**Background**

Builders of assembly and test machines move parts between trays, fixtures and conveyors that lie beside the machine. They need a ready-made three-axis linear gantry robot for pick-and-place work. They bolt it to the machine and run it from drives in their own cabinet. We expect to build 200 a year.

**Goals**

- Travel: at least 900 mm along the machine, 300 mm across and 80 mm vertically. The fingertips must work at any height from 60 to 140 mm below the mounting face.
- Payload: 10 kg at the tool flange, tool included, anywhere in the working area.
- Speed: 750 mm/s along, 1,000 mm/s across and 500 mm/s vertically, with 3 m/s² of acceleration at full payload.
- Delivered with a gripper for parts of up to 0.5 kg, 45 to 50 mm wide.
- If power fails, every axis stops and holds its load.

**Constraints**

- The only support is one machine beam along one side of the working area. Its top is flat, 1,200 mm long and 12 mm thick, and can be reached from below. It will be drilled and trimmed to the designer's pattern. Nothing may stand on the floor or on the other sides.
- With everything that moves, the robot stays within 1,600 mm along the beam, 950 mm across it and 750 mm above its top.
- Mass: 65 kg at most, without the cabinet.
- Dry factory hall with dust and fine chips, which must be kept off guides and drives. Regreasing must not need any cover removed.
- The cabinet supplies 400 V three-phase drive outputs, each with a 12 V encoder port, and 24 V. There is no compressed air.
- Tool flange to ISO 9409-1-25-4-M4.

---

**One beam, and everything hangs off its side**

With support along one side only, a portal on two beams is out. I lay the long axis X on the beam, let the cross axis Y overhang from its carriage, and hang the vertical axis Z on Y.

The worst place is full reach, where the tool is 482 mm from the centre line of X. I estimate the Y carriage with its adapter at 4.5 kg and the moving part of Z at another 4.5 kg. With 10 kg of payload that gives 19 kg × 9.81 × 0.482 m = 90 N m. The overhanging beam adds about 20, and I size X for 120 N m of roll. Its rails are 88 mm apart, with two runner blocks on each, so roll puts 120 / 0.088 / 2 = 680 N on a block. Weight, the tool's offset and acceleration add a few hundred newtons. That is light duty for size 20 blocks. Y gets size 15 and Z size 12.

Y could lie flat or stand on edge. Its section is 110 × 49 mm. On edge, gravity bends it over its 110 mm depth, so it stands on edge against an upright bracket. Z hangs 90 mm ahead of the Y screw and tries to twist the bracket, so its 30 mm upright is a closed box with walls of 6 mm and more, not a plain angle.

On Z I fix the carriage and let the body move. When the tool lifts, the body lifts with it, so no fixed profile stays down among the fixtures.

**Screws, belts and where the motors go**

X moves about 39 kg with payload. At 3 m/s² that is 117 N. A toothed-belt axis on a 44.6 mm pulley would get 2.8 N m / 0.0223 m = 126 N continuous from the motor I have in mind. Its peak would do for acceleration, but the load would act on the shaft with 39 × 0.0223² = 0.019 kg m², roughly a hundred times the rotor's own inertia, which is hard to control. On Z the 0.73 N m motor would give 33 N against a hanging weight of 142 N. Both would need gearboxes, so all three axes get ball screws:

- X, 20 × 20 mm: 2π × 2.8 × 0.86 / 0.020 = 760 N continuous. The turning parts count for roughly another 35 kg, so the need is about 225 N.
- Y, 16 × 16 mm: 950 N from the same motor, for half the moving mass.
- Z, 12 × 5 mm: about 825 N. Lifting 14.5 kg at 3 m/s² takes 186 N, and the turning parts about 100 more.

Each motor has a spring-applied brake. On Z the load asks for 14.5 × 9.81 × 0.005 / 2π = 0.11 N m, and the brake holds 1.8.

An in-line motor is the simplest drive, but on X the 69 mm mount and 226 mm motor would end 1,533 mm from the idle end of the profile. Z sweeps 57 mm past that end, so the robot would take 1,590 mm of the 1,600 allowed, with the motor 333 mm out beyond the beam. On Y the same drive gives about 973 mm across, against 950. Y's motor therefore folds back beside its axis, on a 1:1 belt drive. X takes the same drive, which keeps the robot 229 mm shorter. Z has height to spare and keeps its motor in line, on an elastomer coupling.

The side drives take 25 mm AT5 belts on 28 teeth. At the drive's peak of 8.4 N m the belt pulls 377 N. At Y's 3,750 rpm I count on 18 N per tooth and centimetre, so 18 × 12 × 2.5 = 540 N; the belt supplier has to confirm this. A counter bearing in a bridge outside the screw's pulley takes most of the belt's pull.

**Fitting the stroke into 1,200 mm**

The X profile is as long as the beam. The carriage takes 180 mm, and each end loses 55 to a buffer and 5 to free run. That leaves 900. Bellows would eat into this, so a fixed cover closes the middle, and two polyurethane strips close the slots that the carriage's ribs run in. Each strip is clamped to its rib at both ends, turns round an acetal guide in each end block and returns through a chamber under the rail. It costs no stroke.

The buffers are there in case the controller doesn't slow an axis before its end. At full speed and payload, turning parts included, X brings 74 × 0.75² / 2 = 21 J and Z 48 × 0.5² / 2 = 6 J. Buffers that stand out 10 mm, pressed in by half, would have to stop this with 4,200 and 1,200 N on average. So they stand out 55 mm on X and 20 on Z, which brings it down to 760 and 600 N. The drive's push comes on top, so only a crash test can prove them.

At its inner end of travel Z passes 14.5 mm from the flank of X. A 20 mm clamp doesn't fit there, so X has five clamps on the far side, one beyond Z's sweep on the near side, and five M6 screws from below through the beam. A stop tube on the Y carriage meets its buffer 11.5 mm before Z would touch X. I estimate that a full-speed crash presses the buffer in by 8.5, which is still to be tested. Y moves 19 kg, and its turning parts count for roughly another 40, so it brings 59 × 1² / 2 = 30 J. Over 8.5 mm that takes 3,500 N on average, nearly as much as buffers of 10 mm would need on X.

**Long sections by extrusion, ends by milling**

At 200 a year, profiles, covers, carriage plates, bracket, clamps and belt housings are extruded in 6063 and machined where they fit something. The section then carries strip grooves, T-slots and screw ports for nothing more than tapping. One rail lies against a milled edge. The other has 0.4 mm of play and is screwed down as the carriage runs along it, so it takes its line from the carriage.

End blocks are milled from 6061, as they hold the screw's bearings. Two dowels set each one to the profile, one in a hole and one in a slot, so scatter in their spacing does no harm. Threaded rings are turned from steel. Lids and strip guides are laser cut, with 0.35 mm of play a side where they meet an extrusion. Cable troughs are bent sheet.

Rails, blocks, screws, bearings, stators, magnets, brakes, encoders, belts, chains and the gripper are bought.

**Cables round two corners**

The X motor stands still and is plugged in directly. The lines of Y, Z and gripper start at sockets beside X and run in a chain along it. Those of Z and gripper go on in a second chain behind Y. Both chains have a 75 mm radius, 7.5 times the thickest cable. The Y belt housing reaches 52.5 mm into the loop of the X chain, so I lengthen the chain until 7.5 mm stays free at the end of travel. Two free bows take up the stroke of Z. Below its clip the gripper cable lies flush in a groove along Z, because that flank passes X.

**Building and greasing**

Each module is built by itself: rails, carriage with screw, cover and strips, end blocks with bearings, then the plate. Y and Z also get their drives, and Z its gripper. X goes on the beam first, then bracket, X side drive, cable trough, Y, adapter and Z. The last trough post goes on before the X side drive, whose motor hides its screws.

Grease enters through holes in the profiles' flanks, or through nipples on the X and Y plates, and runs through grooves in the ribs to blocks and nut.

**Against the brief**

- Travel: met, 900 × 350 × 80 mm as drawn, for 900 × 300 × 80 asked. The fingertips reach from 60 to 140 mm below the beam's top. The long buffers leave X and Z nothing to spare but 5 mm of free run at each end, so there is no slack in height for another gripper's length.
- Payload of 10 kg: thrust and the Z brake suffice by calculation. Guide life and deflection at full reach are to be tested.
- Speed: rated 750, 1,000 and 500 mm/s; to be tested, as whip of the long screw limits X. Its whip at 2,250 rpm must be worked out first; if it is too near, X needs a thicker screw or a longer lead. Z's screw and motor turn at 6,000 rpm, which their suppliers have to confirm. Thrust covers 3 m/s² on all axes.
- Gripper: met. Its fingers take 43 to 55 mm. Friction of 0.15 on two jaws of 70 N holds 21 N, and 0.5 kg lifted at 1 g needs 9.8. The gripper that replaces it must match this.
- Holding without power: brakes on all three axes, but nothing yet on the gripper's jaws; stopping is to be tested.
- Support from one beam: met. X alone rests on it, held by six clamps and the five screws from below.
- Space: met, about 1,361 × 840 mm of 1,600 × 950, and 638 mm above the beam of 750.
- Mass: about 55 kg by estimate, under 65; to be weighed.
- Dust: to be tested. The grease holes in the flanks are still open in the model, and need slit rubber plugs that let the grease gun through. Greasing with covers on: met.
- Supply and tool flange: met. The motors take 400 V, the encoder boards 12 V, brakes and gripper 24 V. The flange has four M4 threads on a 25 mm circle.

Two weak spots must be cured before release, the gripper and the open grease holes, and the buffers of all three axes must pass their crash test. The short threads in the Z runner blocks must be checked too. The model still has the gripper without a lock. The manual tells the user to have the controller slow all three axes before the ends. In case it fails to, the buffers must catch each axis at full speed and payload. They are sized by sums alone, and if those of X and Z fall short, no travel is left for longer ones, so the profiles would have to grow. Y's stand out only 13 mm, but Y has 50 mm of travel more than the brief asks, which longer ones can use. The screws in the Z runner blocks hold in only 3 mm of thread, and their pull in a crash must be worked out before release. Nothing locks the gripper's jaws, so a part may drop if its 24 V fails. We must buy a gripper that keeps its grip without power, and check what its length does to the fingertips' heights. Z has no travel to spare for a longer one, but the tool adapter can give up about 15 of its 35 mm. The supplied gripper and its part use about a tenth of the payload, and heavier work needs the user's own tool.

design.py (build123d, millimetres) builds the pieces and their assembly, and ends with product, the parts list, where each made piece names the folder of its shop programs. Its other words: bodies: what moves as one, the first standing still; joins: how the copies of a body hold; joints: a tree, each at 0 in the pose drawn; lifts_off: kept on by its weight, or free to be pulled out; couples: gears, screws, belts and cables; springs: their two ends; cables: drawn only; order: each copy with the way it comes from, and how far; show: about six seconds of the product at work; stands: false if it is held, hung or bolted down; mounted: what a wall, door or bench holds; bends: pressed aside as the other moves; carries: the load of its use; yearly: how many are made in a year; spec: the ratings, loads, sizes and flows of such a product; drives: what moves each axis; tools: tool points with their payload; unit: two parts of one bought reducer or screw. Part 1 of 3:

FILE: design.py
"""Three-axis cantilever handling robot: three ball screw compact modules, sizes 145, 110 and 90, with servo motors and a gripper."""

import math
from collections import defaultdict
from types import SimpleNamespace as Sizes
from typing import NamedTuple

from build123d import *


# ---------------------------------------------------------------- Screws and fits
PITCH = {3: 0.5, 4: 0.7, 5: 0.8, 6: 1.0}
CLEARANCE = {3: 3.4, 4: 4.5, 5: 5.5, 6: 6.6}
COUNTERBORE = {3: 6.0, 4: 7.5, 5: 9.5, 6: 11.0}
CAP_HEAD = {3: 5.5, 4: 7.0, 5: 8.5, 6: 10.0}
HEX_KEY = {3: 2.5, 4: 3.0, 5: 4.0, 6: 5.0}
SUNK_HEAD = 2.24  # ISO 10642 head, in diameters
LEAD_IN = 0.5
PILOT_PLAY = 0.04  # off the spigot
TIGHT, SHRUNK = 0.01, 0.07  # interference of a bearing on its ground k5 seat, and of a stator in its warmed housing
GRID = 40  # pitch of centring holes and clamp screws
BASE_RING = Sizes(d=9, bore=6.6, high=4, recess=2.1)  # centring ring in an H7 recess
PLATE_RING = Sizes(d=7, bore=5.5, high=3, recess=1.6)
DOWEL = Sizes(d=4, long=10, slot=5)  # of two dowels, the second meets a slot so long, which points at the first
SEAL = Sizes(cord=1, wide=1.3, deep=0.8, tip=0.7)  # O-rings and their grooves; tip: from a spigot's end

# ---------------------------------------------------------------- Compact modules
# A module lies along x from its idle end, y across
LIP = 2  # over and under a strip's groove; the groove is as high and as deep
COVER_SKIN = 2.5
STRIP = Sizes(thick=1.2, tuck=1.5, sunk=3, tongue=2.5)  # sunk: its middle below the profile's top; tongue: of its guide
STRIP_CLAMP = Sizes(long=19.8, wide=8.5, thick=3, ledge=20, pitch=9)
RUNNING_GAP = 1  # between carriage and profile
CUT_PLAY = 0.35  # a side, between a laser-cut piece and an extrusion
RIB_GAP = 0.75
RAIL_EDGE = Sizes(high=2.5, play=0.4)  # the rail at -y lies against its milled edge; the other has play, and takes its line from the carriage
BUFFER = Sizes(recess=3, play=0.4)  # bonded in
BEARING_INSET = 5  # from a profile's end to the shoulder of the screw
SPIGOT_HIGH = 3
CAP = Sizes(flange=4, thread=9)
NIPPLE = Sizes(d=3, barb=0.012, long=4, channel=2.5, branch=(2, 27))
GREASE = Sizes(groove=1.5, ring=3, cap=0.5)  # groove: in a rib's top; ring: bore of the O-ring on a runner block's port; cap: the end cap below the block's top
RING_LOCK = Sizes(m=4, long=6)  # set screw on the fixed bearing's ring
RING_SLOT = Sizes(wide=4, deep=2)  # across a threaded ring's face, for the two lugs of a tubular spanner

X = Sizes(
    name="X", width=145, top=64, length=1200, wall=4, axis=32, slot_y=44, slot=14, chamber=(4, 8), pins=(27, 8),
    grooves=[(6, 10, 4), (58.5, 61.5, 3)], port_m=6, ports=[(63, 57), (63, 9)], low_port=None, boss_y=57.5, cover_port=(29, 57), cover_m=4,
    seat=15.5, rail_y=44, rail=Sizes(size=20, high=15.5, m=5, screw=14, sunk=8.5, pitch=60, grams=2500),
    block=Sizes(wide=42, high=28, long=69, steel=48, clear=6, holes=(32, 32), m=5, thread=7, screw=10, sunk=3, port=29, at=55, grams=240),
    carriage=180, deck=50.5, rib_m=5, rib_x=64, rib_screw=14, dowel_x=43, nipples=(-55,), grease_holes=(-55,), grease_d=8,
    screw=Sizes(d=20, lead=20, seat=15, groove=14.3, land=13.5, journal=12, grams=2950), nut=Sizes(d=33, long=60, key_m=4, key=8, grams=260),
    ring=Sizes(m=36, pitch=1.5, bore=27, long=8), fixed=("7002", 15, 32, 9), floating=("6002", 15, 32, 9), locknut=(24, 8.6, 1), buffer=Sizes(d=44, bore=26, long=58),
    end_bottom=2.5, idle=Sizes(long=43, boss=4, half=35, slope=1, screw=50, cover_screw=50, cap=46, pins=(38, 3), plugs=(55, 12)),
    drive=Sizes(long=33, boss=5, half=35, slope=1, screw=40, cover_screw=40, spigot=42, bolts=(26, 14), m=5),
    plate=Sizes(long=190, thick=20, seat=5.5, slots=(14, 54), neck=(6.5, 3), room=(14.5, 7.5), side=(8.5, 14.5, 6), rings=40, nipple=6.5, cross=4.5, plug=6),
    centring=(-520, -480, 480, 520), travel=(-450, 450))
Y = Sizes(
    name="Y", width=110, top=49, length=600, wall=2, axis=25, slot_y=33, slot=12, chamber=(2, 5), pins=(20, 5),
    grooves=[(6, 10, 2.5)], port_m=5, ports=[(48.5, 44), (48.5, 5.5)], low_port=(13.5, 3.5), boss_y=44, cover_port=(13.5, 44.5), cover_m=3,
    seat=10, rail_y=34, rail=Sizes(size=15, high=12.5, m=4, screw=12, sunk=5.3, pitch=60, grams=750),
    block=Sizes(wide=34, high=24, long=57, steel=40, clear=4.5, holes=(26, 26), m=4, thread=7, screw=8, sunk=2.3, port=24, at=34, grams=150),
    carriage=125, deck=38.5, rib_m=4, rib_x=37, rib_screw=12, dowel_x=22, nipples=(-29,), grease_holes=(-59,), grease_d=7,
    screw=Sizes(d=16, lead=16, seat=12, groove=11.5, land=10.7, journal=10, grams=980), nut=Sizes(d=28, long=45, key_m=3, key=4, grams=150),
    ring=Sizes(m=30, pitch=1, bore=23.5, long=8), fixed=("7001", 12, 28, 8), floating=("6001", 12, 28, 8), locknut=(21, 7.6, 1), buffer=Sizes(d=34, bore=20, long=16),
    end_bottom=0.5, idle=Sizes(long=35, boss=3.5, half=29.5, slope=3.5, screw=40, cover_screw=40, cap=38, pins=(30, 2.5), plugs=(40, 14)),
    drive=Sizes(long=27, boss=13, half=27, slope=1, screw=30, cover_screw=40, spigot=36, bolts=(20, 14), m=5),
    plate=Sizes(long=155, thick=16, seat=4, slots=(10, 30), neck=(5.5, 2.5), room=(10.5, 5.5), side=(6, 10.5, 5), rings=40, nipple=6, cross=3.3, plug=4),
    centring=(60, 260), travel=(-220, 130))
Z = Sizes(
    name="Z", width=90, top=39, length=250, wall=2, axis=19, slot_y=28, slot=10, chamber=(2, 5), pins=(16.5, 5),
    grooves=[(4, 7, 2.5)], port_m=4, ports=[(40, 34.5)], low_port=(11, 3.5), boss_y=36.5, cover_port=(11, 35), cover_m=3,
    seat=9.5, rail_y=28, rail=Sizes(size=12, high=8, m=3, screw=8, sunk=4.5, pitch=25, grams=160),
    block=Sizes(wide=27, high=13, long=45, steel=32, clear=3, holes=(20, 20), m=3, thread=3.5, screw=8, sunk=2, port=19, at=32, grams=54),
    carriage=120, deck=29.5, rib_m=4, rib_x=36.5, rib_screw=12, dowel_x=0, nipples=(-32, 32), grease_holes=(-32, 32), grease_d=7,
    screw=Sizes(d=12, lead=5, seat=10, groove=9.6, journal=8, grams=240), nut=Sizes(d=24, long=33, key_m=3, key=4, grams=80),
    ring=Sizes(m=26, pitch=1, bore=19, long=7), fixed=("71900", 10, 22, 6), floating=("6900", 10, 22, 6), locknut=(18, 7.6, 0.75), buffer=Sizes(d=30, bore=23, long=23),
    end_bottom=0, idle=Sizes(long=30, boss=2, half=27, slope=2, screw=35, cover_screw=35, cap=0, pins=None, plugs=None),
    drive=Sizes(long=30, boss=3, half=27, slope=2, screw=35, cover_screw=35, spigot=31, bolts=(18.5, 14.5), m=4),
    plate=Sizes(long=145, thick=16, seat=4, slots=(), neck=None, room=None, side=None, rings=40, nipple=0),
    centring=tuple(GRID * (k - 2.5) for k in range(6)), travel=(-40, 40))
Y_STOP = Sizes(free=3, thread=8, hook=4)  # meets the inner buffer so far past the travel; Z would meet X 11.5 further on, and a crash at full speed takes 8.5
Z_CABLE_WAY = Sizes(d=6, inset=2, z=5.5)  # the gripper's cable snaps in flush along the flank that faces X
Z_MARK = Sizes(y=-25, wide=1, deep=0.4)  # groove that marks the reference edge
Z_FLANGE = Sizes(wide=106, thick=8, neck=86)  # the Z plate's foot, which the clamps hold

# ---------------------------------------------------------------- Servo motors
# A motor lies along z from its flange face, shaft toward -z
PILOT_HIGH = 2.5
SHOULDER = 3  # the shaft's shoulder stands so far before the flange
MOTOR_58 = Sizes(
    name="Small", square=58, corner=74, flange=6, pilot=40, circle=63, m=4, shaft=(9, 20), key=0, bore=46, tie=(24.5, 9.5), tie_m=3, ties=(85, 95), nut=(6, 2.5),
    stator=Sizes(to=69, flat=28.5, flute=4.2), shield=Sizes(to=92, flat=35, flute=3.2), rear=Sizes(to=170, flat=33, flute=3.5), cap=Sizes(to=186, d=55, lobe=28),
    front=("6001", 12, 28, 8), back=("6900", 10, 22, 6), core=14, iron=(20, 52), winding=7, rotor=26, connector=134,
    brake=Sizes(d=36, long=28, seat=8, circle=30, screw=30, torque=1.8, grams=170), torque=0.73, amps=1.4, grams=(330, 95))
MOTOR_82 = Sizes(
    name="Large", square=82, corner=108, flange=8, pilot=50, circle=95, m=6, shaft=(14, 30), key=5, bore=68, tie=(35.5, 16), tie_m=4, ties=(120, 100), nut=(8, 3.5),
    stator=Sizes(to=108, flat=42, flute=5.8), shield=Sizes(to=130, flat=50, flute=5.8), rear=Sizes(to=208, flat=48, flute=5.8), cap=Sizes(to=226, d=78, lobe=42),
    front=("6203", 17, 40, 12), back=("6002", 15, 32, 9), core=20, iron=(25, 89), winding=10, rotor=40, connector=176,
    brake=Sizes(d=56, long=32, seat=12, circle=48, screw=35, torque=5, grams=480), torque=2.8, amps=3.1, grams=(1350, 470))
FLANGE_SPIGOT = 5
FLOAT = 1.5  # room for the wave spring behind the front bearing; the rear one locates the rotor
WAVE = Sizes(thick=0.4, pressed=0.2)
SHOULDER_STEP = 2  # in diameter: the stator's stop in its housing, and the magnet rotor's on its shaft
STATOR_LOCK = Sizes(m=4, long=8, deep=2)  # set screw: it clocks the stator as that goes in, and keeps it when the housing is hot
LEAD_HOLE = Sizes(d=3.2, pitch=4.2)  # five: thermistor, three phases, earth
LUG = Sizes(thick=0.8, barrel=2.6, reach=9)
BRAKE_SUNK = 4  # its screws' heads
BRAKE_PILOT = 2  # in the rear bearing's bore
BRAKE_FLAT = 0.8  # on the shaft, for the brake's hub
ENCODER = Sizes(d=26, long=20, shaft=6, reach=16, ears=30, ear=3, posts=24, hub=12, screw=4, turn=45, pilot=Sizes(d=23, bore=19, long=2))
BOARD = Sizes(d=40, thick=1.6, hole=3.2, plugs=12)
CONNECTOR = Sizes(base=26, thick=4, screws=10, neck=20, way=14, back=14, front=41, top=13.5, foot=(12, 25), off=28, drop=41)  # angled M23 socket
EARTH_SCREWS = [(1, 10), (-5, 4)]  # for outer bonding straps: across, and above the flange
EARTH_CLAMP = Sizes(wide=8, long=7, high=2, sheet=1)  # under the lower one
KEY_LONG = 20
CAP_CHAMFER = 1.2

# ---------------------------------------------------------------- Belt side drives, motor mount
# A side drive lies along x from the screw to the motor, z away from the module
SIDE = Sizes(wide=88, thick=50, wall=4, floor=8, before=36, cap=2.5, lid=2, ports=[(0, 10), (-39.5, 35), (39.5, 35)], relief=54, shift=2)
X.centres, Y.centres = 157.5, 155  # stock belts of 455 and 450
X.side_end, Y.side_end = 219.5, 207
PULLEY = Sizes(teeth=28, pitch=5, d=43.4, groove=(3.9, 2.8, 1.2), hub=26, hub_long=7, long=34, flange=48, sheet=2, washer=3, circle=34)  # AT5
SCREW_PULLEY = Sizes(wider=0.5, well=30)  # wider: a side, than the motor pulley's teeth; well: for a socket on the bush's nut
BELT = Sizes(wide=25, back=1.5, tooth=(3.4, 2.4, 1.1), grams=39)
BUSH = Sizes(d=23, start=11, end=30.5, nut=4.5, across=19)  # taper locking bush between screw and pulley; start, end: from the motor shaft's shoulder
COUNTER_BEARING = ("608", 8, 22, 7)
BRIDGE = Sizes(long=30, inner=26.5, outer=35.5, screws=(10, 31), sunk=3.5)  # carries the counter bearing
NUT_BAR = Sizes(long=82, wide=10, thick=6)
MOUNT = Sizes(wide=46, deep=40, foot=7, high=69, head=12, square=54, rebate=(14.5, 9), groove=(5, 2))
COUPLING = Sizes(d=25, hub=11, middle=12, at=23, screw=8)

# ---------------------------------------------------------------- Connecting pieces, measured from the underside and the idle end of X
BEAM_X, BEAM_Z, BEAM_END = 578, 185, 38  # the base of Y, its middle, and its drive end
BRACKET = Sizes(front=531, rear=676, foot=12, top=262, thick=30, neck=16, lip=(26, 6), bead=(5, 1, 3), shoulder=236, start=69, long=295, trim=572, rows=(537, 566, 636, 665), wall=6)
ADAPTER = Sizes(long=155, wide=145, thick=12, screws=68, sunk=5.5)
X_BAR, Y_BAR = Sizes(long=146, wide=14, thick=6), Sizes(long=148, wide=10, thick=5)  # slot nuts
BAR_CLAMP = Sizes(wide=20, high=15, lip=(6, 9.5), reach=2, screw=9)
PLATE_CLAMP = Sizes(wide=16.5, high=12, lip=(8, 12), reach=3, screw=8.5)
CLAMP_END, CLAMP_SUNK = 11, 6.5
BEAM_CLAMP_Y, BEAM_CLAMP_SCREWS = -109, 6
NEAR_CLAMPS, FAR_CLAMPS = (1159,), (41, 285, 525, 845, 1159)  # Z sweeps along the near flank
BASE_SCREW = Sizes(y=-27, thread=9.5, beam=12)  # from below through the user's beam, across from each far clamp

# ---------------------------------------------------------------- Gripper
TOOL = Sizes(wide=40, deep=27, long=35, circle=25, sunk=4.5)  # tool flange ISO 9409-1-25-4-M4
TOOL_RING = Sizes(d=16, bore=12, high=8, recess=4.1)
GRIPPER = Sizes(long=56, stroke=6, screws=9, seams=(26, 41), socket=(10, 33), plug=10, pinion=5, jaw=(9, 22), proud=2, holes=(12.5, 18.5), tab=Sizes(at=35, long=12, wide=7, proud=4))
FINGER = Sizes(wide=22, inner=21.5, outer=27, foot=8, long=35, bevel=5)

# ---------------------------------------------------------------- Cable ways, all
CABLE_D, SIGNAL_D, POWER_LEAD_D, LEAD_D, EARTH_D = 10, 5, 2.4, 1.2, 3
SHEET_CORNER = 4
GRIP = Sizes(wide=38, long=18, half=9, lanes=(-7.75, 2.5, 10.25), screws=15.5, squeeze=0.5)  # split clamp for three cables
CHAIN = Sizes(wide=38, high=18, inside=(30, 13), radius=7.5 * CABLE_D, links=8, end=22, screws=(14, 9), gap=2)  # energy chain; end: its end brackets
X_CHAIN, Y_CHAIN = Sizes(name="X", lane=104, mouth=710, spare=7.5), Sizes(name="Y", lane=637, mouth=-90, spare=3)  # mouth: where the moving end stands; spare: free before the bow at the travel's end
FREE_BOW = 10  # radius of each cable's free bow to Z, in its diameters
CHANNEL = Sizes(wide=46, high=22, sheet=2, before=3, beyond=15)  # the trough of X and the tray of Y
POST = Sizes(at=(725, 960, 1190), thick=10, leg=10, foot=22, screws=(27, 43), knee=50, top=62, pad=(76, 114, 8), holes=(-7, 5))  # carries the trough
TRAY_SCREW = -210
SOCKETS = Sizes(start=566, long=100, wide=72, high=37, level=22, sheet=3, at=(584, 618, 645), screws=(14, 86))
FLANK = Sizes(screws=39, top=47, earth=556)  # what is screwed to the far flank of X
TOW_THICK = 10
Y_TOW = Sizes(foot=36, screws=10)

# ---------------------------------------------------------------- Helpers
UP, DOWN, FORE, AFT, LEFT, RIGHT = (0, 0, 1), (0, 0, -1), (1, 0, 0), (-1, 0, 0), (0, 1, 0), (0, -1, 0)
ON_FLOOR = (Align.CENTER, Align.CENTER, Align.MIN)


class Holes(NamedTuple):
    """Like holes. at: their mouths; out: the way that they open; kind: drill, tap, port (an extruded hole, tapped), ream, seat (flat, H7), recess (flat),
    slot (a dowel's, milled H7 across), flute (drilled before the outline opens it) or edge (only the lead-in of a bore)."""

    kind: str
    at: list
    out: tuple
    d: float
    depth: float
    through: bool = False
    pitch: float = 0
    counterbore: tuple = ()
    countersink: float = 0
    past_reamer: float = 1  # the drill goes so much deeper
    along: tuple = ()  # the way that a slot runs

    @property
    def drill(self):
        return round(self.d - self.pitch, 2)

    @property
    def drill_depth(self):
        return self.depth + (0 if self.through else self.past_reamer if self.kind == "ream" else 3 * self.pitch)

    def outline(self):
        r, low = self.d / 2, -self.depth
        if self.counterbore:
            points = [(self.counterbore[0] / 2, 0), (self.counterbore[0] / 2, -self.counterbore[1]), (r, -self.counterbore[1])]
        elif self.countersink:
            points = [(self.countersink / 2, 0), (r, r - self.countersink / 2)]
        else:
            points = [(r, 0)]
        points.append((r, low))
        if self.through or self.kind in ("seat", "recess", "port"):
            return [*points, (0, low)]
        core = (self.d - 0.2 if self.kind == "ream" else self.drill) / 2
        if self.kind != "drill" and self.drill_depth > self.depth:
            points += [(core, low), (core, -self.drill_depth)]
        return [*points, (0, -self.drill_depth - (0 if self.d > 25 else core * math.tan(math.radians(31))))]


def tapped(at, out, m, depth, through=False, pitch=0):
    return Holes("tap", at, out, m, depth, through, pitch or PITCH[m])


def ported(at, out, m, depth):
    return Holes("port", at, out, m, depth, False, PITCH[m])


def clear(at, out, m, depth, sunk=0):
    return Holes("drill", at, out, CLEARANCE[m], depth, True, counterbore=(COUNTERBORE[m], sunk) if sunk else ())


def countersunk(at, out, m, depth):
    return Holes("drill", at, out, CLEARANCE[m], depth, True, countersink=SUNK_HEAD * m)


def seat(at, out, d, depth, through=False):
    return Holes("seat", at, out, d, depth, through, countersink=d + 2 * (LEAD_IN if d > 12 else 0.3))


def recess(at, out, d, depth, through=False):
    return Holes("recess", at, out, d, depth, through)


def lead_in(at, out, d):
    return Holes("edge", at, out, d, 2 * LEAD_IN, True, countersink=d + 2 * LEAD_IN)


def reamed(at, out, depth):
    return Holes("ream", at, out, DOWEL.d, depth)


def hole_and_slot(at, out, depth):
    """For two dowels that stand fast in the other piece: the hole places this one, and the slot keeps it from turning."""
    first, second = at
    return reamed([first], out, depth), Holes("slot", [second], out, DOWEL.d, depth, along=tuple((Vector(second) - Vector(first)).normalized()))


def facing(point, out):
    return Plane(origin=point, z_dir=out).location


def turned(outline):
    """A round body about z, from its outline as (radius, z)."""
    with BuildPart() as body:
        with BuildSketch(Plane.XZ):
            with BuildLine():
                Polyline(*outline, close=True)
            make_face()
        revolve(axis=Axis.Z)
    return body.part


def with_holes(builder, *rows):
    """Cuts the holes, and keeps their list and the undrilled shape with the piece for the machinist."""
    undrilled = builder.part
    for row in rows:
        if row.kind == "slot":
            with BuildSketch(*[Plane(origin=point, x_dir=row.along, z_dir=row.out) for point in row.at]) as mouth:
                SlotOverall(DOWEL.slot, row.d)
            extrude(mouth.sketch, -row.depth, dir=row.out, mode=Mode.SUBTRACT)
        else:
            cutter = turned([(0, 0), *row.outline()])
            with Locations(*[facing(point, row.out) for point in row.at]):
                add(cutter, mode=Mode.SUBTRACT)
    builder.part.holes, builder.part.undrilled = rows, undrilled


def sleeve(d, bore, low, high, edge=0.0):
    """A ring about z; edge breaks its outer corners."""
    r = d / 2
    rim = [(r - edge, low), (r, low + edge), (r, high - edge), (r - edge, high)] if edge else [(r, low), (r, high)]
    return turned([(bore / 2, low), *rim, (bore / 2, high)])


def stepped(start, steps, edge=LEAD_IN):
    """The outline of a shaft from its steps (diameter, end), each with a lead-in toward its nearer end."""
    points, low = [(0, start)], start
    for k, (d, high) in enumerate(steps):
        before, after = steps[k - 1][0] if k else 0, steps[k + 1][0] if k + 1 < len(steps) else 0
        points += [(d / 2 - edge, low), (d / 2, low + edge)] if d - before > 3 * edge else [(d / 2, low)]
        points += [(d / 2, high - edge), (d / 2 - edge, high)] if d - after > 3 * edge else [(d / 2, high)]
        low = high
    return [*points, (0, low)]


def outline(*points, mode=Mode.ADD):
    area = sum(a[0] * b[1] - a[1] * b[0] for a, b in zip(points, (*points[1:], points[0])))
    Polygon(*(points if area > 0 else points[::-1]), align=None, mode=mode)


def both_sides(points):
    """A symmetric outline from its half at positive x."""
    return [*points, *[(-x, y) for x, y in points[::-1] if x]]


def patch(x0, x1, y0, y1, radius=0.0, mode=Mode.ADD, mirrored=False):
    with Locations(*[(side * (x0 + x1) / 2, (y0 + y1) / 2) for side in ((1, -1) if mirrored else (1,))]):
        if radius:
            RectangleRounded(abs(x1 - x0), abs(y1 - y0), radius, mode=mode)
        else:
            Rectangle(abs(x1 - x0), abs(y1 - y0), mode=mode)


def block(x0, x1, y0, y1, z0, z1, mode=Mode.ADD):
    with Locations(((x0 + x1) / 2, (y0 + y1) / 2, (z0 + z1) / 2)):
        Box(abs(x1 - x0), abs(y1 - y0), abs(z1 - z0), mode=mode)


def round_holes(spots, d):
    with Locations(*spots):
        Circle(d / 2, mode=Mode.SUBTRACT)


def along_x(section, start, end):
    extrude(Plane.YZ.offset(start) * section, end - start, dir=FORE)


def along_z(section, start, end):
    extrude(Plane.XY.offset(start) * section, end - start, dir=UP)


def four(x, y, *z):
    return [(a * x, b * y, *z) for a in (-1, 1) for b in (-1, 1)]


def pair(spots, *z):
    return [(side * x, y, *z) for x, y in spots for side in (-1, 1)]


def circle_of(count, d, *z, start=0.0):
    turns = [math.radians(start + 360 * k / count) for k in range(count)]
    return [(d / 2 * math.cos(a), d / 2 * math.sin(a), *z) for a in turns]


def row_of(count, pitch, middle=0.0):
    return [middle + pitch * (k - (count - 1) / 2) for k in range(count)]


# ---------------------------------------------------------------- Sizes that follow from a module's
for m in (X, Y, Z):
    m.half, m.middle = m.width / 2, m.length / 2
    m.rib_top = m.top + RUNNING_GAP
    m.plate_top = m.rib_top + m.plate.thick
    m.block_top = m.seat + m.block.high
    m.belly = m.rail_y - m.block.wide / 2
    m.ledge_y = m.half - m.wall - RUNNING_GAP
    m.grease_z = (m.block_top + m.deck) / 2
    m.nut_start = m.ring.long - m.carriage / 2
    m.port_x = m.block.at - m.block.port  # the grease ports, in the runner blocks' inner end caps
    m.grease_ways = [(m.nipples[0], m.port_x)] if len(m.nipples) == 1 else [(x, math.copysign(m.port_x, x)) for x in m.nipples]
    m.rail_edge = m.rail_y + m.rail.size / 2
    m.key_x = m.nut_start + m.nut.long - 5.5
    m.strip_z = m.top - STRIP.sunk
    m.turn_r = (m.strip_z - sum(m.chamber) / 2) / 2
    m.turn_z = m.strip_z - m.turn_r
    m.guide_wide = m.slot + 4
    m.rail_holes = row_of(m.length // m.rail.pitch, m.rail.pitch, m.middle)
    m.block_holes = [(x + a, y + b) for x, y in four(m.block.at, m.rail_y) for a, b in four(m.block.holes[0] / 2, m.block.holes[1] / 2)]
    m.rib_holes = four(m.rib_x, m.slot_y)
    m.rib_dowels = [(m.dowel_x, y) for y in (-m.slot_y, m.slot_y)]
    m.clamp_x = m.carriage / 2 - STRIP_CLAMP.ledge / 2
    m.clamps = four(m.clamp_x, m.slot_y)
    m.clamp_holes = [(x, y) for middle, y in m.clamps for x in row_of(2, STRIP_CLAMP.pitch, middle)]
    m.fixed_end = BEARING_INSET + 2 * m.fixed[3]
    m.lock_z = m.fixed_end + m.ring.long / 2
    m.lock_side, m.lock_face = (-1, m.axis - m.end_bottom) if m is Y else (1, m.top - m.axis)
    for end in (m.idle, m.drive):
        end.face = end.long + end.boss
X.motor, Y.motor, Z.motor = MOTOR_82, MOTOR_82, MOTOR_58
X.side_bolts, Y.side_bolts = X.drive.bolts, Y.drive.bolts[::-1]
Y_STOP.long = Y.middle - (Y.buffer.long - BUFFER.recess) - Y.carriage / 2 - Y.travel[1] - Y_STOP.free
Z_CABLE_WAY.y = Z.half - Z_CABLE_WAY.inset
TEETH_START, TEETH_END = SHOULDER + PULLEY.hub_long, SHOULDER + PULLEY.long
SCREW_PULLEY.start, SCREW_PULLEY.end = PULLEY.hub_long - SCREW_PULLEY.wider, PULLEY.long + SCREW_PULLEY.wider
BRIDGE.under = SHOULDER + BUSH.end + BUSH.nut + 0.5
BRIDGE.top = BRIDGE.under + COUNTER_BEARING[3]


def small_ports(m):
    """The cover's screw ports, then those in the profile's floor."""
    return [m.cover_port, *([m.low_port] if m.low_port else [])]


# ---------------------------------------------------------------- Module: profile, cover, carriage, plate
def profile_section(m):
    lip_y, inner, boss_z = m.slot_y + m.slot / 2, m.half - m.wall, m.deck + RUNNING_GAP
    edge, step = m.rail_edge + RAIL_EDGE.play, m.seat + RAIL_EDGE.high
    with BuildSketch() as section:
        RectangleRounded(m.width, m.top, 1, align=(Align.CENTER, Align.MIN))
        outline(*both_sides([(edge, m.seat), (edge, step), (inner, step), (inner, boss_z), (m.boss_y, boss_z), (m.boss_y, m.top - 3 * LIP), (lip_y, m.top - 3 * LIP), (lip_y, m.top)]), mode=Mode.SUBTRACT)
        patch(-edge, -m.rail_edge, m.seat, step)
        round_holes([(0, m.axis)], 2 * (m.belly + RUNNING_GAP))
        patch(lip_y, lip_y + LIP, m.top - 2 * LIP, m.top - LIP, mode=Mode.SUBTRACT, mirrored=True)
        patch(m.slot_y - m.slot / 2 - 2.5, lip_y + 2.5, *m.chamber, 0.5, Mode.SUBTRACT, True)  # the strips run back here
        for low, high, deep in m.grooves:
            patch(m.half - deep, m.half, low, high, mode=Mode.SUBTRACT, mirrored=True)
        round_holes(pair(m.ports), m.port_m - PITCH[m.port_m])
        if m.low_port:
            round_holes(pair([m.low_port]), m.cover_m - PITCH[m.cover_m])
        if m is Z:
            patch(Z_MARK.y - Z_MARK.wide / 2, Z_MARK.y + Z_MARK.wide / 2, 0, Z_MARK.deep, mode=Mode.SUBTRACT)
            round_holes([(-Z_CABLE_WAY.y, Z_CABLE_WAY.z)], Z_CABLE_WAY.d)
    return section.sketch


def end_threads(m, ports, size, depth):
    return [ported([(x, y, z) for y, z in pair(ports)], out, size, depth) for x, out in ((0, AFT), (m.length, FORE))]


def profile(m, *more):
    with BuildPart() as part:
        along_x(profile_section(m), 0, m.length)
        with_holes(
            part,
            tapped([(x, side * m.rail_y, m.seat) for side in (-1, 1) for x in m.rail_holes[::side]], UP, m.rail.m, m.seat - m.chamber[1], True),
            seat([(m.middle + x, 0, 0) for x in m.centring], DOWN, BASE_RING.d, BASE_RING.recess),
            *[Holes("drill", [(m.middle + x, side * m.half, m.grease_z) for x in m.grease_holes], (0, side, 0), m.grease_d, m.wall, True) for side in (-1, 1)],
            *[reamed([(x, y, z) for y, z in pair([m.pins])], out, DOWEL.long / 2 + 0.5)._replace(past_reamer=0) for x, out in ((0, AFT), (m.length, FORE))],  # put the screw's bearings in line with the rails
            *end_threads(m, m.ports, m.port_m, 3 * m.port_m),
            *(end_threads(m, [m.low_port], m.cover_m, 10) if m.low_port else []),
            *more)
    return part.part


def make_x_profile():
    return profile(X, tapped([*POST_SCREWS, *SOCKET_SCREWS, FRAME_EARTH], LEFT, 4, X.wall, True), tapped([(x, BASE_SCREW.y, 0) for x in FAR_CLAMPS], DOWN, 6, BASE_SCREW.thread))


def make_y_profile():
    return profile(Y)


def make_z_profile():
    return profile(Z)


def cover_section(m):
    edge, (port_y, port_z), boss = m.slot_y - m.slot / 2, m.cover_port, m.cover_m / 2 + 1.5
    with BuildSketch() as section:
        patch(-edge, edge, m.top - COVER_SKIN, m.top)
        patch(edge - 2 * LIP - 0.5, edge, m.top - 3 * LIP, m.top, mirrored=True)
        patch(port_y - boss, port_y + boss, port_z, m.top, mirrored=True)
        with Locations(*pair([m.cover_port])):
            Circle(boss)
        if edge - port_y - boss < 8:
            patch(port_y, edge, m.top - 3 * LIP, m.top, mirrored=True)
        patch(edge - LIP, edge, m.top - 2 * LIP, m.top - LIP, mode=Mode.SUBTRACT, mirrored=True)
        round_holes(pair([m.cover_port]), m.cover_m - PITCH[m.cover_m])
    return section.sketch


def cover(m):
    with BuildPart() as part:
        along_x(cover_section(m), 0, m.length)
        with_holes(part, *end_threads(m, [m.cover_port], m.cover_m, 3 * m.cover_m + 1))
    return part.part


def make_x_cover():
    return cover(X)


def make_y_cover():
    return cover(Y)


def make_z_cover():
    return cover(Z)


def carriage_section(m):
    rib = m.slot / 2 - RIB_GAP
    with BuildSketch() as section:
        patch(-m.ledge_y, m.ledge_y, m.block_top, m.deck)
        patch(m.slot_y - rib, m.slot_y + rib, m.deck, m.rib_top, mirrored=True)
        patch(-m.belly, m.belly, m.axis, m.block_top)  # its flanks are the runner blocks' reference edges
        with Locations((0, m.axis)):
            Circle(m.belly)
        round_holes([(0, m.axis)], m.screw.d + 3)
    return section.sketch


def carriage(m, *more):
    """The carriage brings each nipple to a hole in the profile's flank. Grease rises from it into a groove in the rib, which the plate shuts,
    and goes down from there into the runner blocks' end caps; the first nipple's drilling goes on to the groove round the nut."""
    end, ledge, mouth = m.carriage / 2, m.strip_z - STRIP.thick / 2, [(-m.carriage / 2, 0, m.axis)]
    at_nut = math.floor(math.sqrt((m.nut.d / 2) ** 2 - (m.grease_z - m.axis) ** 2))
    step = min(at_nut + NIPPLE.branch[1], m.rail_y - 1)
    nipples = [(x, side) for x in m.nipples for side in (-1, 1)]
    with BuildPart() as part:
        along_x(carriage_section(m), -end, end)
        for x, y in m.clamps:
            block(x - STRIP_CLAMP.ledge / 2, x + STRIP_CLAMP.ledge / 2, y - m.slot / 2, y + m.slot / 2, ledge, m.rib_top, Mode.SUBTRACT)
        with BuildSketch(Plane.XY.offset(m.rib_top)):
            for start, stop in m.grease_ways:
                with Locations(*[((start + stop) / 2, y) for y in (-m.rail_y, m.rail_y)]):
                    SlotCenterToCenter(abs(stop - start), NIPPLE.channel)
        extrude(amount=-GREASE.groove, mode=Mode.SUBTRACT)
        with_holes(
            part,
            tapped(mouth, AFT, m.ring.m, m.ring.long + 0.5, pitch=m.ring.pitch),
            seat(mouth, AFT, m.nut.d, m.ring.long + m.nut.long)._replace(countersink=0),
            tapped([(m.key_x, 0, m.axis + m.belly)], UP, m.nut.key_m, m.belly - m.nut.d / 2 + 0.5, True),
            clear([(x, y, m.deck) for x, y in m.block_holes], UP, m.block.m, m.deck - m.block_top)._replace(counterbore=(2 * m.block.m, m.block.sunk)),
            tapped([(x, y, m.rib_top) for x, y in m.rib_holes], UP, m.rib_m, m.rib_screw - m.plate.seat + 1),
            reamed([(x, y, m.rib_top) for x, y in m.rib_dowels], UP, DOWEL.long - 3),
            tapped([(x, y, ledge) for x, y in m.clamp_holes], UP, 3, 5),
            *[Holes("drill", [(x, side * m.ledge_y, m.grease_z)], (0, side, 0), NIPPLE.channel, m.ledge_y - (m.rail_y - 1 if k else step), counterbore=(NIPPLE.d, NIPPLE.long)) for k, (x, side) in enumerate(nipples)],
            Holes("drill", [(m.nipples[0], -step, m.grease_z)], RIGHT, NIPPLE.branch[0], step - at_nut),
            Holes("drill", [(x, side * m.rail_y, m.rib_top) for x, side in nipples], UP, NIPPLE.branch[0], m.rib_top - m.grease_z),
            Holes("drill", four(m.port_x, m.rail_y, m.rib_top), UP, NIPPLE.branch[0], m.rib_top - m.block_top, True),
            *more)
    return part.part


def make_x_carriage():
    return carriage(X)


def make_y_carriage():
    return carriage(Y, tapped([(Y.carriage / 2, 0, Y.axis)], FORE, Y.ring.m, Y_STOP.thread + 2, pitch=Y.ring.pitch))


def make_z_carriage():
    return carriage(Z)


def make_y_stop_tube():
    """It screws into the carriage round the ball screw, and meets the inner buffer before Z can meet X"""
    bore, r, root, rim, low = (Y.screw.d + 3) / 2, Y.ring.m / 2, Y.ring.m / 2 - Y.ring.pitch, Y.buffer.d / 2, -Y_STOP.thread
    with BuildPart() as part:
        add(turned([(bore, low), (root, low), (r, low + Y.ring.pitch), (r, -3), (root, -3), (root, 0), (rim, 0), (rim, Y_STOP.long), (bore, Y_STOP.long)]))
        with_holes(part, Holes("drill", [(rim, 0, 3 * Y_STOP.hook)], FORE, Y_STOP.hook, 3.5))  # for a hook spanner
    return part.part


def plate_section(m):
    p = m.plate
    with BuildSketch() as section:
        if p.slots:
            RectangleRounded(m.width, p.thick, 1, align=(Align.CENTER, Align.MIN))
            for y in p.slots:
                patch(y - p.neck[0] / 2, y + p.neck[0] / 2, p.thick - p.neck[1], p.thick, mode=Mode.SUBTRACT, mirrored=True)
                patch(y - p.room[0] / 2, y + p.room[0] / 2, p.thick - p.neck[1] - p.room[1], p.thick - p.neck[1], 0.5, Mode.SUBTRACT, True)
            patch(m.half - p.side[2], m.half + 2, *p.side[:2], 1.5, Mode.SUBTRACT, True)
            round_holes([(0, p.nipple)], 6 - PITCH[6])  # grease gallery
        else:
            patch(-Z_FLANGE.neck / 2, Z_FLANGE.neck / 2, 0, p.thick)
            patch(-Z_FLANGE.wide / 2, Z_FLANGE.wide / 2, p.thick - Z_FLANGE.thick, p.thick)
    return section.sketch


def plate_grease_ways(m):
    """From the cone nipples along the gallery, across through two plugged drillings, and down into the grooves of both ribs"""
    p = m.plate
    return [*[ported([(side * p.long / 2, 0, p.nipple)], (side, 0, 0), 6, 7) for side in (-1, 1)],
            *[Holes("drill", [(m.port_x, side * m.half, p.cross)], (0, side, 0), p.plug - 0.2, m.half - 2, counterbore=(p.plug, p.plug)) for side in (-1, 1)],
            Holes("drill", [(m.port_x, y, 0) for y in (-m.rail_y, m.rail_y)], DOWN, NIPPLE.branch[0], p.cross)]


def plate(m):
    p, end = m.plate, m.plate.long / 2
    with BuildPart() as part:
        along_x(plate_section(m), -end, end)
        with_holes(
            part,
            clear([(x, y, p.thick) for x, y in m.rib_holes], UP, m.rib_m, p.thick, p.thick - p.seat),
            seat(pair([(p.rings, 0)], p.thick), UP, PLATE_RING.d, PLATE_RING.recess),
            *hole_and_slot([(x, y, 0) for x, y in m.rib_dowels], DOWN, 4),
            *(plate_grease_ways(m) if p.nipple else []))
    return part.part


def make_x_plate():
    return plate(X)


def make_y_plate():
    return plate(Y)


def make_z_plate():
    return plate(Z)


# ---------------------------------------------------------------- Module: end blocks, about the screw, with z away from the profile and y toward the cover
def corner_screws(m, end):
    return pair([(y, z - m.axis) for y, z in m.ports], end.long - m.port_m - 1)


def small_screws(m, end):
    return pair([(y, z - m.axis) for y, z in small_ports(m)], end.cover_screw - 2.5 * m.cover_m)


def block_dowels(m, z):
    return pair([(m.pins[0], m.pins[1] - m.axis)], z)


def end_block(m, end, *bores):
    low, high, head = m.end_bottom - m.axis, m.top - m.axis, CAP_HEAD[m.port_m] / 2 + 1.5
    pocket, middle, reach = m.guide_wide / 2 + 1, m.turn_z - m.axis, m.turn_r + STRIP.thick / 2
    step = round(0.55 * m.turn_r)
    inner = round(math.sqrt(reach**2 - step**2) + 1.7, 1)
    small = small_screws(m, end)
    notched = [(x, y, z) for x, y, z in small if min(high - y, y - low) < 4.5]
    with BuildPart() as part:
        with BuildSketch(Plane.XZ.offset(-high)):
            outline(*both_sides([(m.half, 0), (m.half, end.long), (end.half, end.long), *([(end.half, end.face - end.slope)] if end.slope < end.boss else []), (end.half - end.slope, end.face)]))
        extrude(amount=high - low)
        for x, y, z in corner_screws(m, end):
            with BuildSketch(Plane.XY.offset(z)):
                patch(x - math.copysign(head, x), x + math.copysign(20, x), y - math.copysign(head, y), y + math.copysign(20, y), head - 1)
            extrude(amount=end.long - z, mode=Mode.SUBTRACT)
        for x, y, z in notched:
            with BuildSketch(Plane.XY.offset(z)):
                with Locations((x, y + math.copysign(4, y))):
                    SlotCenterToCenter(8, 6.4, rotation=90)
            extrude(amount=end.face - z, mode=Mode.SUBTRACT)
        for half, radius, deep in ((reach + 0.4, 3.2, step), (inner, 5.5, math.ceil(reach + 0.8))):  # the strips turn round in here
            with BuildSketch():
                patch(m.slot_y - pocket, m.slot_y + pocket, middle - half, middle + half, radius, mirrored=True)
            extrude(amount=deep, mode=Mode.SUBTRACT)
        if end is m.drive:
            add(sleeve(end.spigot - PILOT_PLAY, 0, end.face - 1, end.face + SPIGOT_HIGH))
        sunk = [spot for spot in small if spot not in notched]
        with_holes(
            part,
            clear(corner_screws(m, end), UP, m.port_m, end.long - m.port_m - 1),
            *([clear(notched, UP, m.cover_m, small[0][2])] if notched else []),
            *([clear([(x, y, end.face) for x, y, _ in sunk], UP, m.cover_m, end.face, end.face - small[0][2])] if sunk else []),
            recess([(0, 0, 0)], DOWN, m.buffer.d + BUFFER.play, BUFFER.recess),
            *hole_and_slot(block_dowels(m, 0)[::1 if end is m.drive else -1], DOWN, DOWEL.long / 2 + 1),  # the hole is on the side of the reference rail
            *bores)
    return part.part


def idle_block(m):
    end = m.idle
    return end_block(
        m, end,
        recess([(0, 0, end.face)], UP, end.cap + 0.4, CAP.flange),
        tapped([(0, 0, end.face - CAP.flange)], UP, m.ring.m, CAP.thread + 1, pitch=m.ring.pitch),
        seat([(0, 0, BUFFER.recess)], DOWN, m.floating[2], end.face - CAP.flange - CAP.thread - BUFFER.recess, True),
        recess(pair([(end.plugs[0], 0)], end.long), UP, end.plugs[1], 0.4))


def drive_block(m, *more):
    end = m.drive
    mouth = end.face + SPIGOT_HIGH
    return end_block(
        m, end,
        tapped([(0, 0, mouth)], UP, m.ring.m, mouth - m.fixed_end + 0.5, pitch=m.ring.pitch),
        seat([(0, 0, mouth)], UP, m.fixed[2], mouth - BEARING_INSET)._replace(countersink=0),
        recess([(0, 0, BUFFER.recess)], DOWN, m.ring.bore, BEARING_INSET - BUFFER.recess, True),
        tapped(four(*end.bolts, end.face), UP, end.m, 2 * end.m),
        tapped([(0, m.lock_side * m.lock_face, m.lock_z)], (0, m.lock_side, 0), RING_LOCK.m, m.lock_face - m.ring.m / 2 + 1, True),
        *more)


def make_x_idle_block():
    return idle_block(X)


def make_y_idle_block():
    return idle_block(Y)


def make_z_idle_block():
    """Its outer face is the tool flange, so the bearing's bore is blind"""
    face, floor = Z.idle.face, BEARING_INSET + Z.floating[3] + 0.4
    return end_block(
        Z, Z.idle,
        seat([(0, 0, BUFFER.recess)], DOWN, Z.floating[2], floor - BUFFER.recess),
        recess([(0, 0, floor)], DOWN, bearing_shoulder(Z.floating), 5.5),
        seat([(0, 0, face)], UP, TOOL_RING.d, TOOL_RING.recess),
        tapped(circle_of(4, TOOL.circle, face, start=45), UP, 4, 11),
        reamed([(TOOL.circle / 2, 0, face)], UP, DOWEL.long / 2),
        Holes("flute", [(Z_CABLE_WAY.y, Z_CABLE_WAY.z - Z.axis, 0)], DOWN, Z_CABLE_WAY.d, Z.idle.long, True))


def make_x_drive_block():
    return drive_block(X)


def make_y_drive_block():
    return drive_block(Y)


def make_z_drive_block():
    return drive_block(Z, tapped([(-Z.half, *CLIP_SPOT)], AFT, 3, 6))


def bearing_cap(m):
    r, root, rim, low = m.ring.m / 2, m.ring.m / 2 - m.ring.pitch, m.idle.cap / 2, -CAP.flange - CAP.thread
    with BuildPart() as part:
        add(turned([(0, low), (root, low), (r, low + m.ring.pitch), (r, -CAP.flange - 3), (root, -CAP.flange - 3), (root, -CAP.flange), (rim, -CAP.flange), (rim, -0.4), (rim - 0.4, 0), (0, 0)]))
        with_holes(part, Holes("drill", circle_of(4, m.idle.pins[0], 0), UP, m.idle.pins[1], 2))
    return part.part


def make_x_bearing_cap():
    return bearing_cap(X)


def make_y_bearing_cap():
    return bearing_cap(Y)


def threaded_ring(m):
    """One holds the ball nut and one the fixed bearing"""
    ring = m.ring
    with BuildPart() as part:
        add(sleeve(ring.m, ring.bore, 0, ring.long, 0.7 * ring.pitch))
        with BuildSketch(Plane.XY.offset(ring.long)):
            Rectangle(2 * ring.m, RING_SLOT.wide)
        extrude(amount=-RING_SLOT.deep, mode=Mode.SUBTRACT)
    return part.part


def make_x_threaded_ring():
    return threaded_ring(X)


def make_y_threaded_ring():
    return threaded_ring(Y)


def make_z_threaded_ring():
    return threaded_ring(Z)


def buffer(m):
    with BuildPart() as part:
        add(sleeve(m.buffer.d, m.buffer.bore, 0, m.buffer.long))
    return part.part


def make_x_buffer():
    return buffer(X)


def make_y_buffer():
    return buffer(Y)


def make_z_buffer():
    return buffer(Z)


# ---------------------------------------------------------------- Module: cover strips
def strip_guide(m):
    """A half round."""
    with BuildPart() as part:
        with BuildSketch():
            Circle(m.turn_r - STRIP.thick / 2)
            patch(-m.top, 0, -m.top, m.top, mode=Mode.SUBTRACT)
            patch(-STRIP.tongue, 0, m.seat + m.rail.high + CUT_PLAY - m.turn_z, m.top - 3 * LIP - CUT_PLAY - m.turn_z)
        extrude(amount=m.guide_wide)
    return part.part


def make_x_strip_guide():
    return strip_guide(X)


def make_y_strip_guide():
    return strip_guide(Y)


def make_z_strip_guide():
    return strip_guide(Z)


def strip(m):
    """Both its ends are clamped to one rib, so that the carriage draws it round the guides and back under the rail."""
    gap = m.clamp_x - STRIP_CLAMP.long / 2
    with BuildPart() as part:
        with BuildSketch(Plane.XZ):
            with Locations((0, m.turn_z)):
                SlotCenterToCenter(m.length, 2 * m.turn_r + STRIP.thick)
                SlotCenterToCenter(m.length, 2 * m.turn_r - STRIP.thick, mode=Mode.SUBTRACT)
            patch(-gap, gap, m.turn_z, m.top, mode=Mode.SUBTRACT)
        extrude(amount=m.slot / 2 + STRIP.tuck, both=True)
        with_holes(part, clear(pair([(x, 0) for x in row_of(2, STRIP_CLAMP.pitch, m.clamp_x)], m.strip_z + STRIP.thick / 2), UP, 3, STRIP.thick))
    return part.part


def make_strip_clamp():
    with BuildPart() as part:
        with BuildSketch():
            RectangleRounded(STRIP_CLAMP.long, STRIP_CLAMP.wide, 1)
        extrude(amount=STRIP_CLAMP.thick)
        with_holes(part, countersunk(pair([(STRIP_CLAMP.pitch / 2, 0)], STRIP_CLAMP.thick), UP, 3, STRIP_CLAMP.thick))
    return part.part


# ---------------------------------------------------------------- Module: bought guides, screws and bearings
def rail_section(m, play=0.0):
    half, high, waist = m.rail.size / 2 + play, m.rail.high, 0.12 * m.rail.size
    return both_sides([(half, 0), (half, 0.42 * high), (half - waist, 0.54 * high), (half - waist, 0.66 * high), (half, 0.78 * high), (half, high + play)])


def rail(m):
    with BuildPart() as part:
        with BuildSketch(Plane.YZ):
            outline(*rail_section(m))
        extrude(amount=m.length)
        with_holes(part, clear([(x, 0, m.rail.high) for x in m.rail_holes], UP, m.rail.m, m.rail.high, m.rail.sunk))
    return part.part

def runner_block(m):
    """It takes grease from above, through an O-ring on the end cap at +x."""
    b = m.block
    port = [(b.port, 0, b.high - GREASE.cap)]
    with BuildPart() as part:
        block(-b.steel / 2, b.steel / 2, -b.wide / 2, b.wide / 2, b.clear, b.high)
        block(-b.long / 2, b.long / 2, 0.5 - b.wide / 2, b.wide / 2 - 0.5, b.clear, b.high - GREASE.cap)  # end caps with the ball returns
        with BuildSketch(Plane.YZ):
            outline(*rail_section(m, 0.04))
        extrude(amount=b.long, both=True, mode=Mode.SUBTRACT)
        with_holes(
            part,
            tapped(four(b.holes[0] / 2, b.holes[1] / 2, b.high), UP, b.m, b.thread),
            recess(port, UP, GREASE.ring + 2.2 * SEAL.cord, SEAL.deep - GREASE.cap),
            Holes("drill", port, UP, NIPPLE.branch[0], b.high - GREASE.cap - m.rail.high, True))
    return part.part


def keyseat(d, key, middle):
    with BuildSketch(Plane.YZ.offset(d / 2 - key / 2 - 0.5)) as floor:
        with Locations((0, middle)):
            SlotOverall(KEY_LONG, key, rotation=90)
    extrude(floor.sketch, key, dir=FORE, mode=Mode.SUBTRACT)


def thread_end(m):
    return m.length + m.fixed_end + m.locknut[1] + 2


def ball_screw(m):
    """Beyond its thread it is thinner than the locknut's bore."""
    s, face, clip = m.screw, m.length + m.drive.face, -BEARING_INSET - m.floating[3]
    drive_end = [(s.journal, face + COUPLING.at + COUPLING.hub)] if m is Z else [(s.land, face + SHOULDER + BUSH.start), (s.journal, face + BRIDGE.under), (COUNTER_BEARING[1] + TIGHT / 2, face + BRIDGE.top)]
    with BuildPart() as part:
        add(turned(stepped(clip - 4, [(s.seat, clip - 1.1), (s.groove, clip), (s.seat, -BEARING_INSET), (s.d, m.length + BEARING_INSET), (s.seat, thread_end(m)), *drive_end], 0.4)))
    return part.part


def ball_nut(m):
    """Its balls and the screw's track aren't drawn"""
    nut, groove = m.nut, m.nipples[0] - m.nut_start
    with BuildPart() as part:
        add(sleeve(nut.d, m.screw.d + 0.1, 0, nut.long, LEAD_IN))
        block(-nut.key_m / 2, nut.key_m / 2, m.belly - nut.key, nut.d, nut.long - 9, nut.long - 2, Mode.SUBTRACT)
        add(sleeve(nut.d + 1, nut.d - 2, groove - 1.5, groove + 1.5), mode=Mode.SUBTRACT)  # takes the grease
    return part.part


def bearing_ring(size, outer):
    _, d, big, wide = size
    with BuildPart() as part:
        add(sleeve(big, d + 0.35 * (big - d), 0, wide, 0.3) if outer else sleeve(d + 0.32 * (big - d), d, 0, wide))
    return part.part


def locknut(m):
    (d, long, _), bore = m.locknut, m.screw.seat
    with BuildPart() as part:
        add(sleeve(d, bore, 0.5, long, 0.4))
        add(sleeve(bore + 3.6, bore, 0, 0.5))
        with BuildSketch(Plane.XY.offset(0.5)):
            with PolarLocations(d / 2, 4):
                Rectangle(3, 3)
        extrude(amount=long, mode=Mode.SUBTRACT)
    return part.part


def circlip(m):
    d = m.screw.seat
    with BuildPart() as part:
        add(sleeve(d + 3.4, m.screw.groove, 0, 1))
        block(0, d, -1, 1, 0, 1, Mode.SUBTRACT)
    return part.part


def key(size):
    with BuildPart() as part:
        with BuildSketch(Plane.YZ):
            SlotOverall(KEY_LONG, size, rotation=90)
        extrude(amount=size)
    return part.part


def funnel_nipple():
    with BuildPart() as part:
        add(turned([(0.5, -NIPPLE.long), (NIPPLE.d / 2 + NIPPLE.barb, -NIPPLE.long), (NIPPLE.d / 2 + NIPPLE.barb, 0), (1.2, 0), (0.5, -1)]))
    return part.part


def sealing_plug(d):
    with BuildPart() as part:
        add(sleeve(d + 2 * NIPPLE.barb, 0, -d, 0, 0.3))
    return part.part


def cone_nipple():
    with BuildPart() as part:
        add(turned([(0, -5), (3, -5), (3, 0), (2.2, 2.5), (2.2, 3.5), (3, 4.5), (2, 6), (0, 6)]))
        with BuildSketch():
            RegularPolygon(3.5, 6, major_radius=False)
        extrude(amount=2.5)
    return part.part


def o_ring(bore):
    with BuildPart() as part:
        Torus((bore + SEAL.cord) / 2, SEAL.cord / 2)
    return part.part


def centring_ring(ring):
    with BuildPart() as part:
        add(sleeve(ring.d, ring.bore, -ring.recess, ring.high - ring.recess, 0.3))
    return part.part


# ---------------------------------------------------------------- Servo motors
for motor in (MOTOR_58, MOTOR_82):
    motor.bolt = motor.circle / 2 * math.cos(math.radians(45))
    motor.front_end = motor.flange + FLANGE_SPIGOT
    motor.front_floor = motor.front_end - motor.front[3] - FLOAT
    motor.back_start = motor.stator.to - SPIGOT_HIGH
    motor.brake_start = motor.shield.to + SPIGOT_HIGH
    motor.brake_end = motor.brake_start + motor.brake.long
    motor.front_ties, motor.rear_ties = four(*motor.tie), four(*motor.tie[::-1])
    motor.front_tie_seat = motor.ties[0] - motor.nut[1]
    motor.rear_tie_seat = motor.shield.to + motor.ties[1] - motor.nut[1] - 2 * motor.tie_m - 1
    motor.back_floor = motor.brake_start - BRAKE_PILOT - motor.back[3]
    motor.front_bore = motor.bore - SHOULDER_STEP
    motor.lead_holes = [(-math.sqrt((motor.bore / 2 - LEAD_HOLE.d) ** 2 - y**2), y) for y in row_of(5, LEAD_HOLE.pitch)]
    motor.lock_z = sum(motor.iron) / 2
    motor.earths = [(4, side * (motor.bore / 2 - 6.5), motor.back_start) for side in (1, -1)]  # the connector's lead, and the stator's
    inset = SEAL.tip + SEAL.wide / 2
    motor.seals = {"flange": [(motor.front_bore, motor.front_end - inset)], "shield": [(motor.bore, motor.back_start + inset), (motor.bore, motor.brake_start - inset)],
                   "cap": [(motor.bore, motor.rear.to - SPIGOT_HIGH + inset)]}


def motor_outline(motor, zone):
    """A square with cut corners, and flutes in them for the flange screws and their key."""
    half, flat = motor.square / 2, zone.flat / 2
    with BuildSketch() as section:
        outline(*both_sides([(flat, -half), (half, -flat), (half, flat), (flat, half)]))
        round_holes(four(motor.bolt, motor.bolt), 2 * zone.flute)
    return section.sketch


def housing_section(motor, zone, ties, bore):
    with BuildSketch() as section:
        add(motor_outline(motor, zone))
        round_holes([(0, 0)], bore)
        round_holes(ties, CLEARANCE[motor.tie_m])
    return section.sketch


def bearing_shoulder(size):
    return round(size[1] + 0.7 * (size[2] - size[1]))


def tie_holes(motor, spots, low, high, nut_seat):
    return clear([(x, y, high) for x, y in spots], UP, motor.tie_m, high - low)._replace(counterbore=(motor.nut[0] + 0.3, high - nut_seat))


def seal_grooves(seals):
    for d, z in seals:
        add(sleeve(d + 1, d - 2 * SEAL.deep, z - SEAL.wide / 2, z + SEAL.wide / 2), mode=Mode.SUBTRACT)


def flange_shield(motor):
    with BuildPart() as part:
        with BuildSketch():
            Rectangle(motor.square, motor.square)
            Circle(motor.corner / 2, mode=Mode.INTERSECT)
        extrude(amount=motor.flange)
        add(sleeve(motor.pilot - PILOT_PLAY, 0, -PILOT_HIGH, 0))
        add(sleeve(motor.front_bore - PILOT_PLAY, 0, motor.flange, motor.front_end))
        seal_grooves(motor.seals["flange"])
        with_holes(
            part,
            seat([(0, 0, motor.front_end)], UP, motor.front[2], motor.front_end - motor.front_floor),
            recess([(0, 0, -PILOT_HIGH)], DOWN, bearing_shoulder(motor.front), motor.front_floor + PILOT_HIGH, True),
            clear(four(motor.bolt, motor.bolt, motor.flange), UP, motor.m, motor.flange),
            tapped([(x, y, motor.flange) for x, y in motor.front_ties], UP, motor.tie_m, motor.flange, True))
    return part.part


def earth_screws(motor):
    return [(-motor.square / 2, y, motor.flange + z) for y, z in EARTH_SCREWS]


def stator_housing(motor):
    rear, wall, (upper, lower) = [(0, 0, motor.stator.to)], (motor.square - motor.bore) / 2, earth_screws(motor)
    with BuildPart() as part:
        along_z(housing_section(motor, motor.stator, motor.front_ties, motor.front_bore - 0.8), motor.flange, motor.stator.to)
        with_holes(
            part,
            seat(rear, UP, motor.front_bore, motor.stator.to - motor.flange, True)._replace(countersink=0),
            seat(rear, UP, motor.bore, motor.stator.to - motor.iron[0]),
            lead_in([(0, 0, motor.flange)], DOWN, motor.front_bore),
            tapped([upper], AFT, 3, wall + 2, True),
            tapped([lower], AFT, 3, 4.8),
            tapped([(motor.square / 2, 0, motor.lock_z)], FORE, STATOR_LOCK.m, wall + 1, True))
    return part.part


def bearing_shield(motor):
    low, high = motor.stator.to, motor.shield.to
    with BuildPart() as part:
        along_z(motor_outline(motor, motor.shield), low, high)
        add(sleeve(motor.bore - PILOT_PLAY, 0, motor.back_start, motor.brake_start))
        seal_grooves(motor.seals["shield"])
        with_holes(
            part,
            seat([(0, 0, motor.brake_start)], UP, motor.back[2], motor.brake_start - motor.back_floor),  # the brake's pilot shuts the fixed bearing in
            recess([(0, 0, motor.back_start)], DOWN, bearing_shoulder(motor.back), motor.back_floor - motor.back_start, True),
            tie_holes(motor, motor.front_ties, low, high, motor.front_tie_seat),
            tapped([(x, y, high) for x, y in motor.rear_ties], UP, motor.tie_m, 2 * motor.tie_m + 2),
            tapped(circle_of(3, motor.brake.circle, motor.brake_start, start=30), UP, 3, 8),
            tapped(motor.earths, DOWN, 3, 7),
            Holes("drill", [(x, y, motor.brake_start) for x, y in motor.lead_holes], UP, LEAD_HOLE.d, motor.brake_start - motor.back_start, True))
    return part.part


def rear_housing(motor):
    wall = -motor.square / 2
    with BuildPart() as part:
        along_z(housing_section(motor, motor.rear, motor.rear_ties, motor.bore - 0.8), motor.shield.to, motor.rear.to)
        with_holes(
            part,
            seat([(0, 0, motor.rear.to)], UP, motor.bore, motor.rear.to - motor.shield.to, True),
            lead_in([(0, 0, motor.shield.to)], DOWN, motor.bore),
            recess([(wall, 0, motor.connector)], AFT, CONNECTOR.way, (motor.square - motor.bore) / 2 + 2, True),
            tapped([(wall, y, motor.connector + z) for y, z in four(CONNECTOR.screws, CONNECTOR.screws)], AFT, 3, 5))
    return part.part


def encoder_cap(motor):
    low, cap = motor.rear.to, motor.cap
    with BuildPart() as part:
        with BuildSketch(Plane.XY.offset(low)) as section:
            Circle(cap.d / 2)
            RectangleRounded(cap.lobe, motor.square - 1, 2.5)
            fillet([v for v in section.vertices() if abs(math.hypot(v.X, v.Y) - cap.d / 2) < 0.01 and abs(v.Y) > 1], 3.5)
        extrude(amount=cap.to - low)
        chamfer(part.faces().sort_by(Axis.Z)[-1].edges(), CAP_CHAMFER)
        add(sleeve(motor.bore - PILOT_PLAY, 0, low - SPIGOT_HIGH, low))
        seal_grooves(motor.seals["cap"])
        with_holes(
            part,
            recess([(0, 0, low - SPIGOT_HIGH)], DOWN, motor.bore - 5, cap.to - low),
            tie_holes(motor, motor.rear_ties, low, cap.to, motor.rear_tie_seat))
    return part.part


def shaft_steps(motor):
    return [(motor.shaft[0], -SHOULDER), (motor.front[1] + TIGHT, motor.front_end), (motor.core + SHOULDER_STEP, motor.iron[0]), (motor.core - PILOT_PLAY, motor.back_floor),
            (motor.back[1] + TIGHT, motor.brake_start), (motor.brake.seat, motor.brake_end), (ENCODER.shaft, motor.brake_end + ENCODER.reach)]


def motor_shaft(motor):
    tip = -SHOULDER - motor.shaft[1]
    with BuildPart() as part:
        add(turned(stepped(tip, shaft_steps(motor))))
        if motor.key:
            keyseat(motor.shaft[0], motor.key, tip + motor.shaft[1] / 2)
        block(motor.brake.seat / 2 - BRAKE_FLAT, motor.core, -motor.core, motor.core, motor.brake_start, motor.brake_end, Mode.SUBTRACT)
        with_holes(part, *([tapped([(0, 0, tip)], DOWN, 4, 11)] if motor.key else []))
    return part.part


def make_small_flange_shield():
    return flange_shield(MOTOR_58)


def make_large_flange_shield():
    return flange_shield(MOTOR_82)


def make_small_stator_housing():
    return stator_housing(MOTOR_58)


def make_large_stator_housing():
    return stator_housing(MOTOR_82)


def make_small_bearing_shield():
    return bearing_shield(MOTOR_58)


def make_large_bearing_shield():
    return bearing_shield(MOTOR_82)


def make_small_rear_housing():
    return rear_housing(MOTOR_58)


def make_large_rear_housing():
    return rear_housing(MOTOR_82)


def make_small_encoder_cap():
    return encoder_cap(MOTOR_58)


def make_large_encoder_cap():
    return encoder_cap(MOTOR_82)


def make_small_motor_shaft():
    return motor_shaft(MOTOR_58)


def make_large_motor_shaft():
    return motor_shaft(MOTOR_82)


def make_encoder_board():
    """Parameter memory, line driver and thermistor input"""
    with BuildPart() as part:
        with BuildSketch():
            Circle(BOARD.d / 2)
            round_holes(circle_of(2, ENCODER.ears, start=90), BOARD.hole)
        extrude(amount=BOARD.thick)
    return part.part


def stator(motor):
    low, high = motor.iron
    with BuildPart() as part:
        add(sleeve(motor.bore + SHRUNK, motor.rotor + 1, low, high, LEAD_IN))
        add(sleeve(motor.front_bore - 1, motor.rotor + 3, low - motor.winding, high + motor.winding, 1.5))  # potted winding
        block(motor.bore / 2 - STATOR_LOCK.deep, motor.bore, -STATOR_LOCK.m / 2, STATOR_LOCK.m / 2, low - motor.winding, motor.lock_z + 3, Mode.SUBTRACT)
    return part.part


def magnet_rotor(motor):
    with BuildPart() as part:
        add(sleeve(motor.rotor, motor.core, *motor.iron, LEAD_IN))
    return part.part


def wave_spring(motor):
    """It preloads both bearings, and is drawn a little into the front one's outer ring."""
    d, rise = motor.front[2] - 0.5, FLOAT + WAVE.pressed - WAVE.thick
    crests = [(x, rise * (1 - k % 2)) for k, x in enumerate(row_of(7, d / 4 - 0.5))]
    with BuildPart() as part:
        with BuildSketch(Plane.XZ):
            with BuildLine():
                faces = [Spline(*[(x, rise - z + lift) for x, z in crests], tangents=[(1, 0)] * 2) for lift in (0, WAVE.thick)]
                for end in (0, 1):
                    Line(faces[0] @ end, faces[1] @ end)
            make_face()
        extrude(amount=d, both=True)
        add(sleeve(d, bearing_shoulder(motor.front) + 0.5, -1, 2 * FLOAT), mode=Mode.INTERSECT)
    return part.part


def earth_clamp():
    """A saddle; a bared strap goes under it, along y."""
    c = EARTH_CLAMP
    with BuildPart() as part:
        Box(c.wide, c.long, c.high, align=ON_FLOOR)
        Box(c.wide - 2 * c.sheet, c.long, c.high - c.sheet, align=ON_FLOOR, mode=Mode.SUBTRACT)
        with_holes(part, clear([(0, 0, c.high)], UP, 3, c.high))
    return part.part
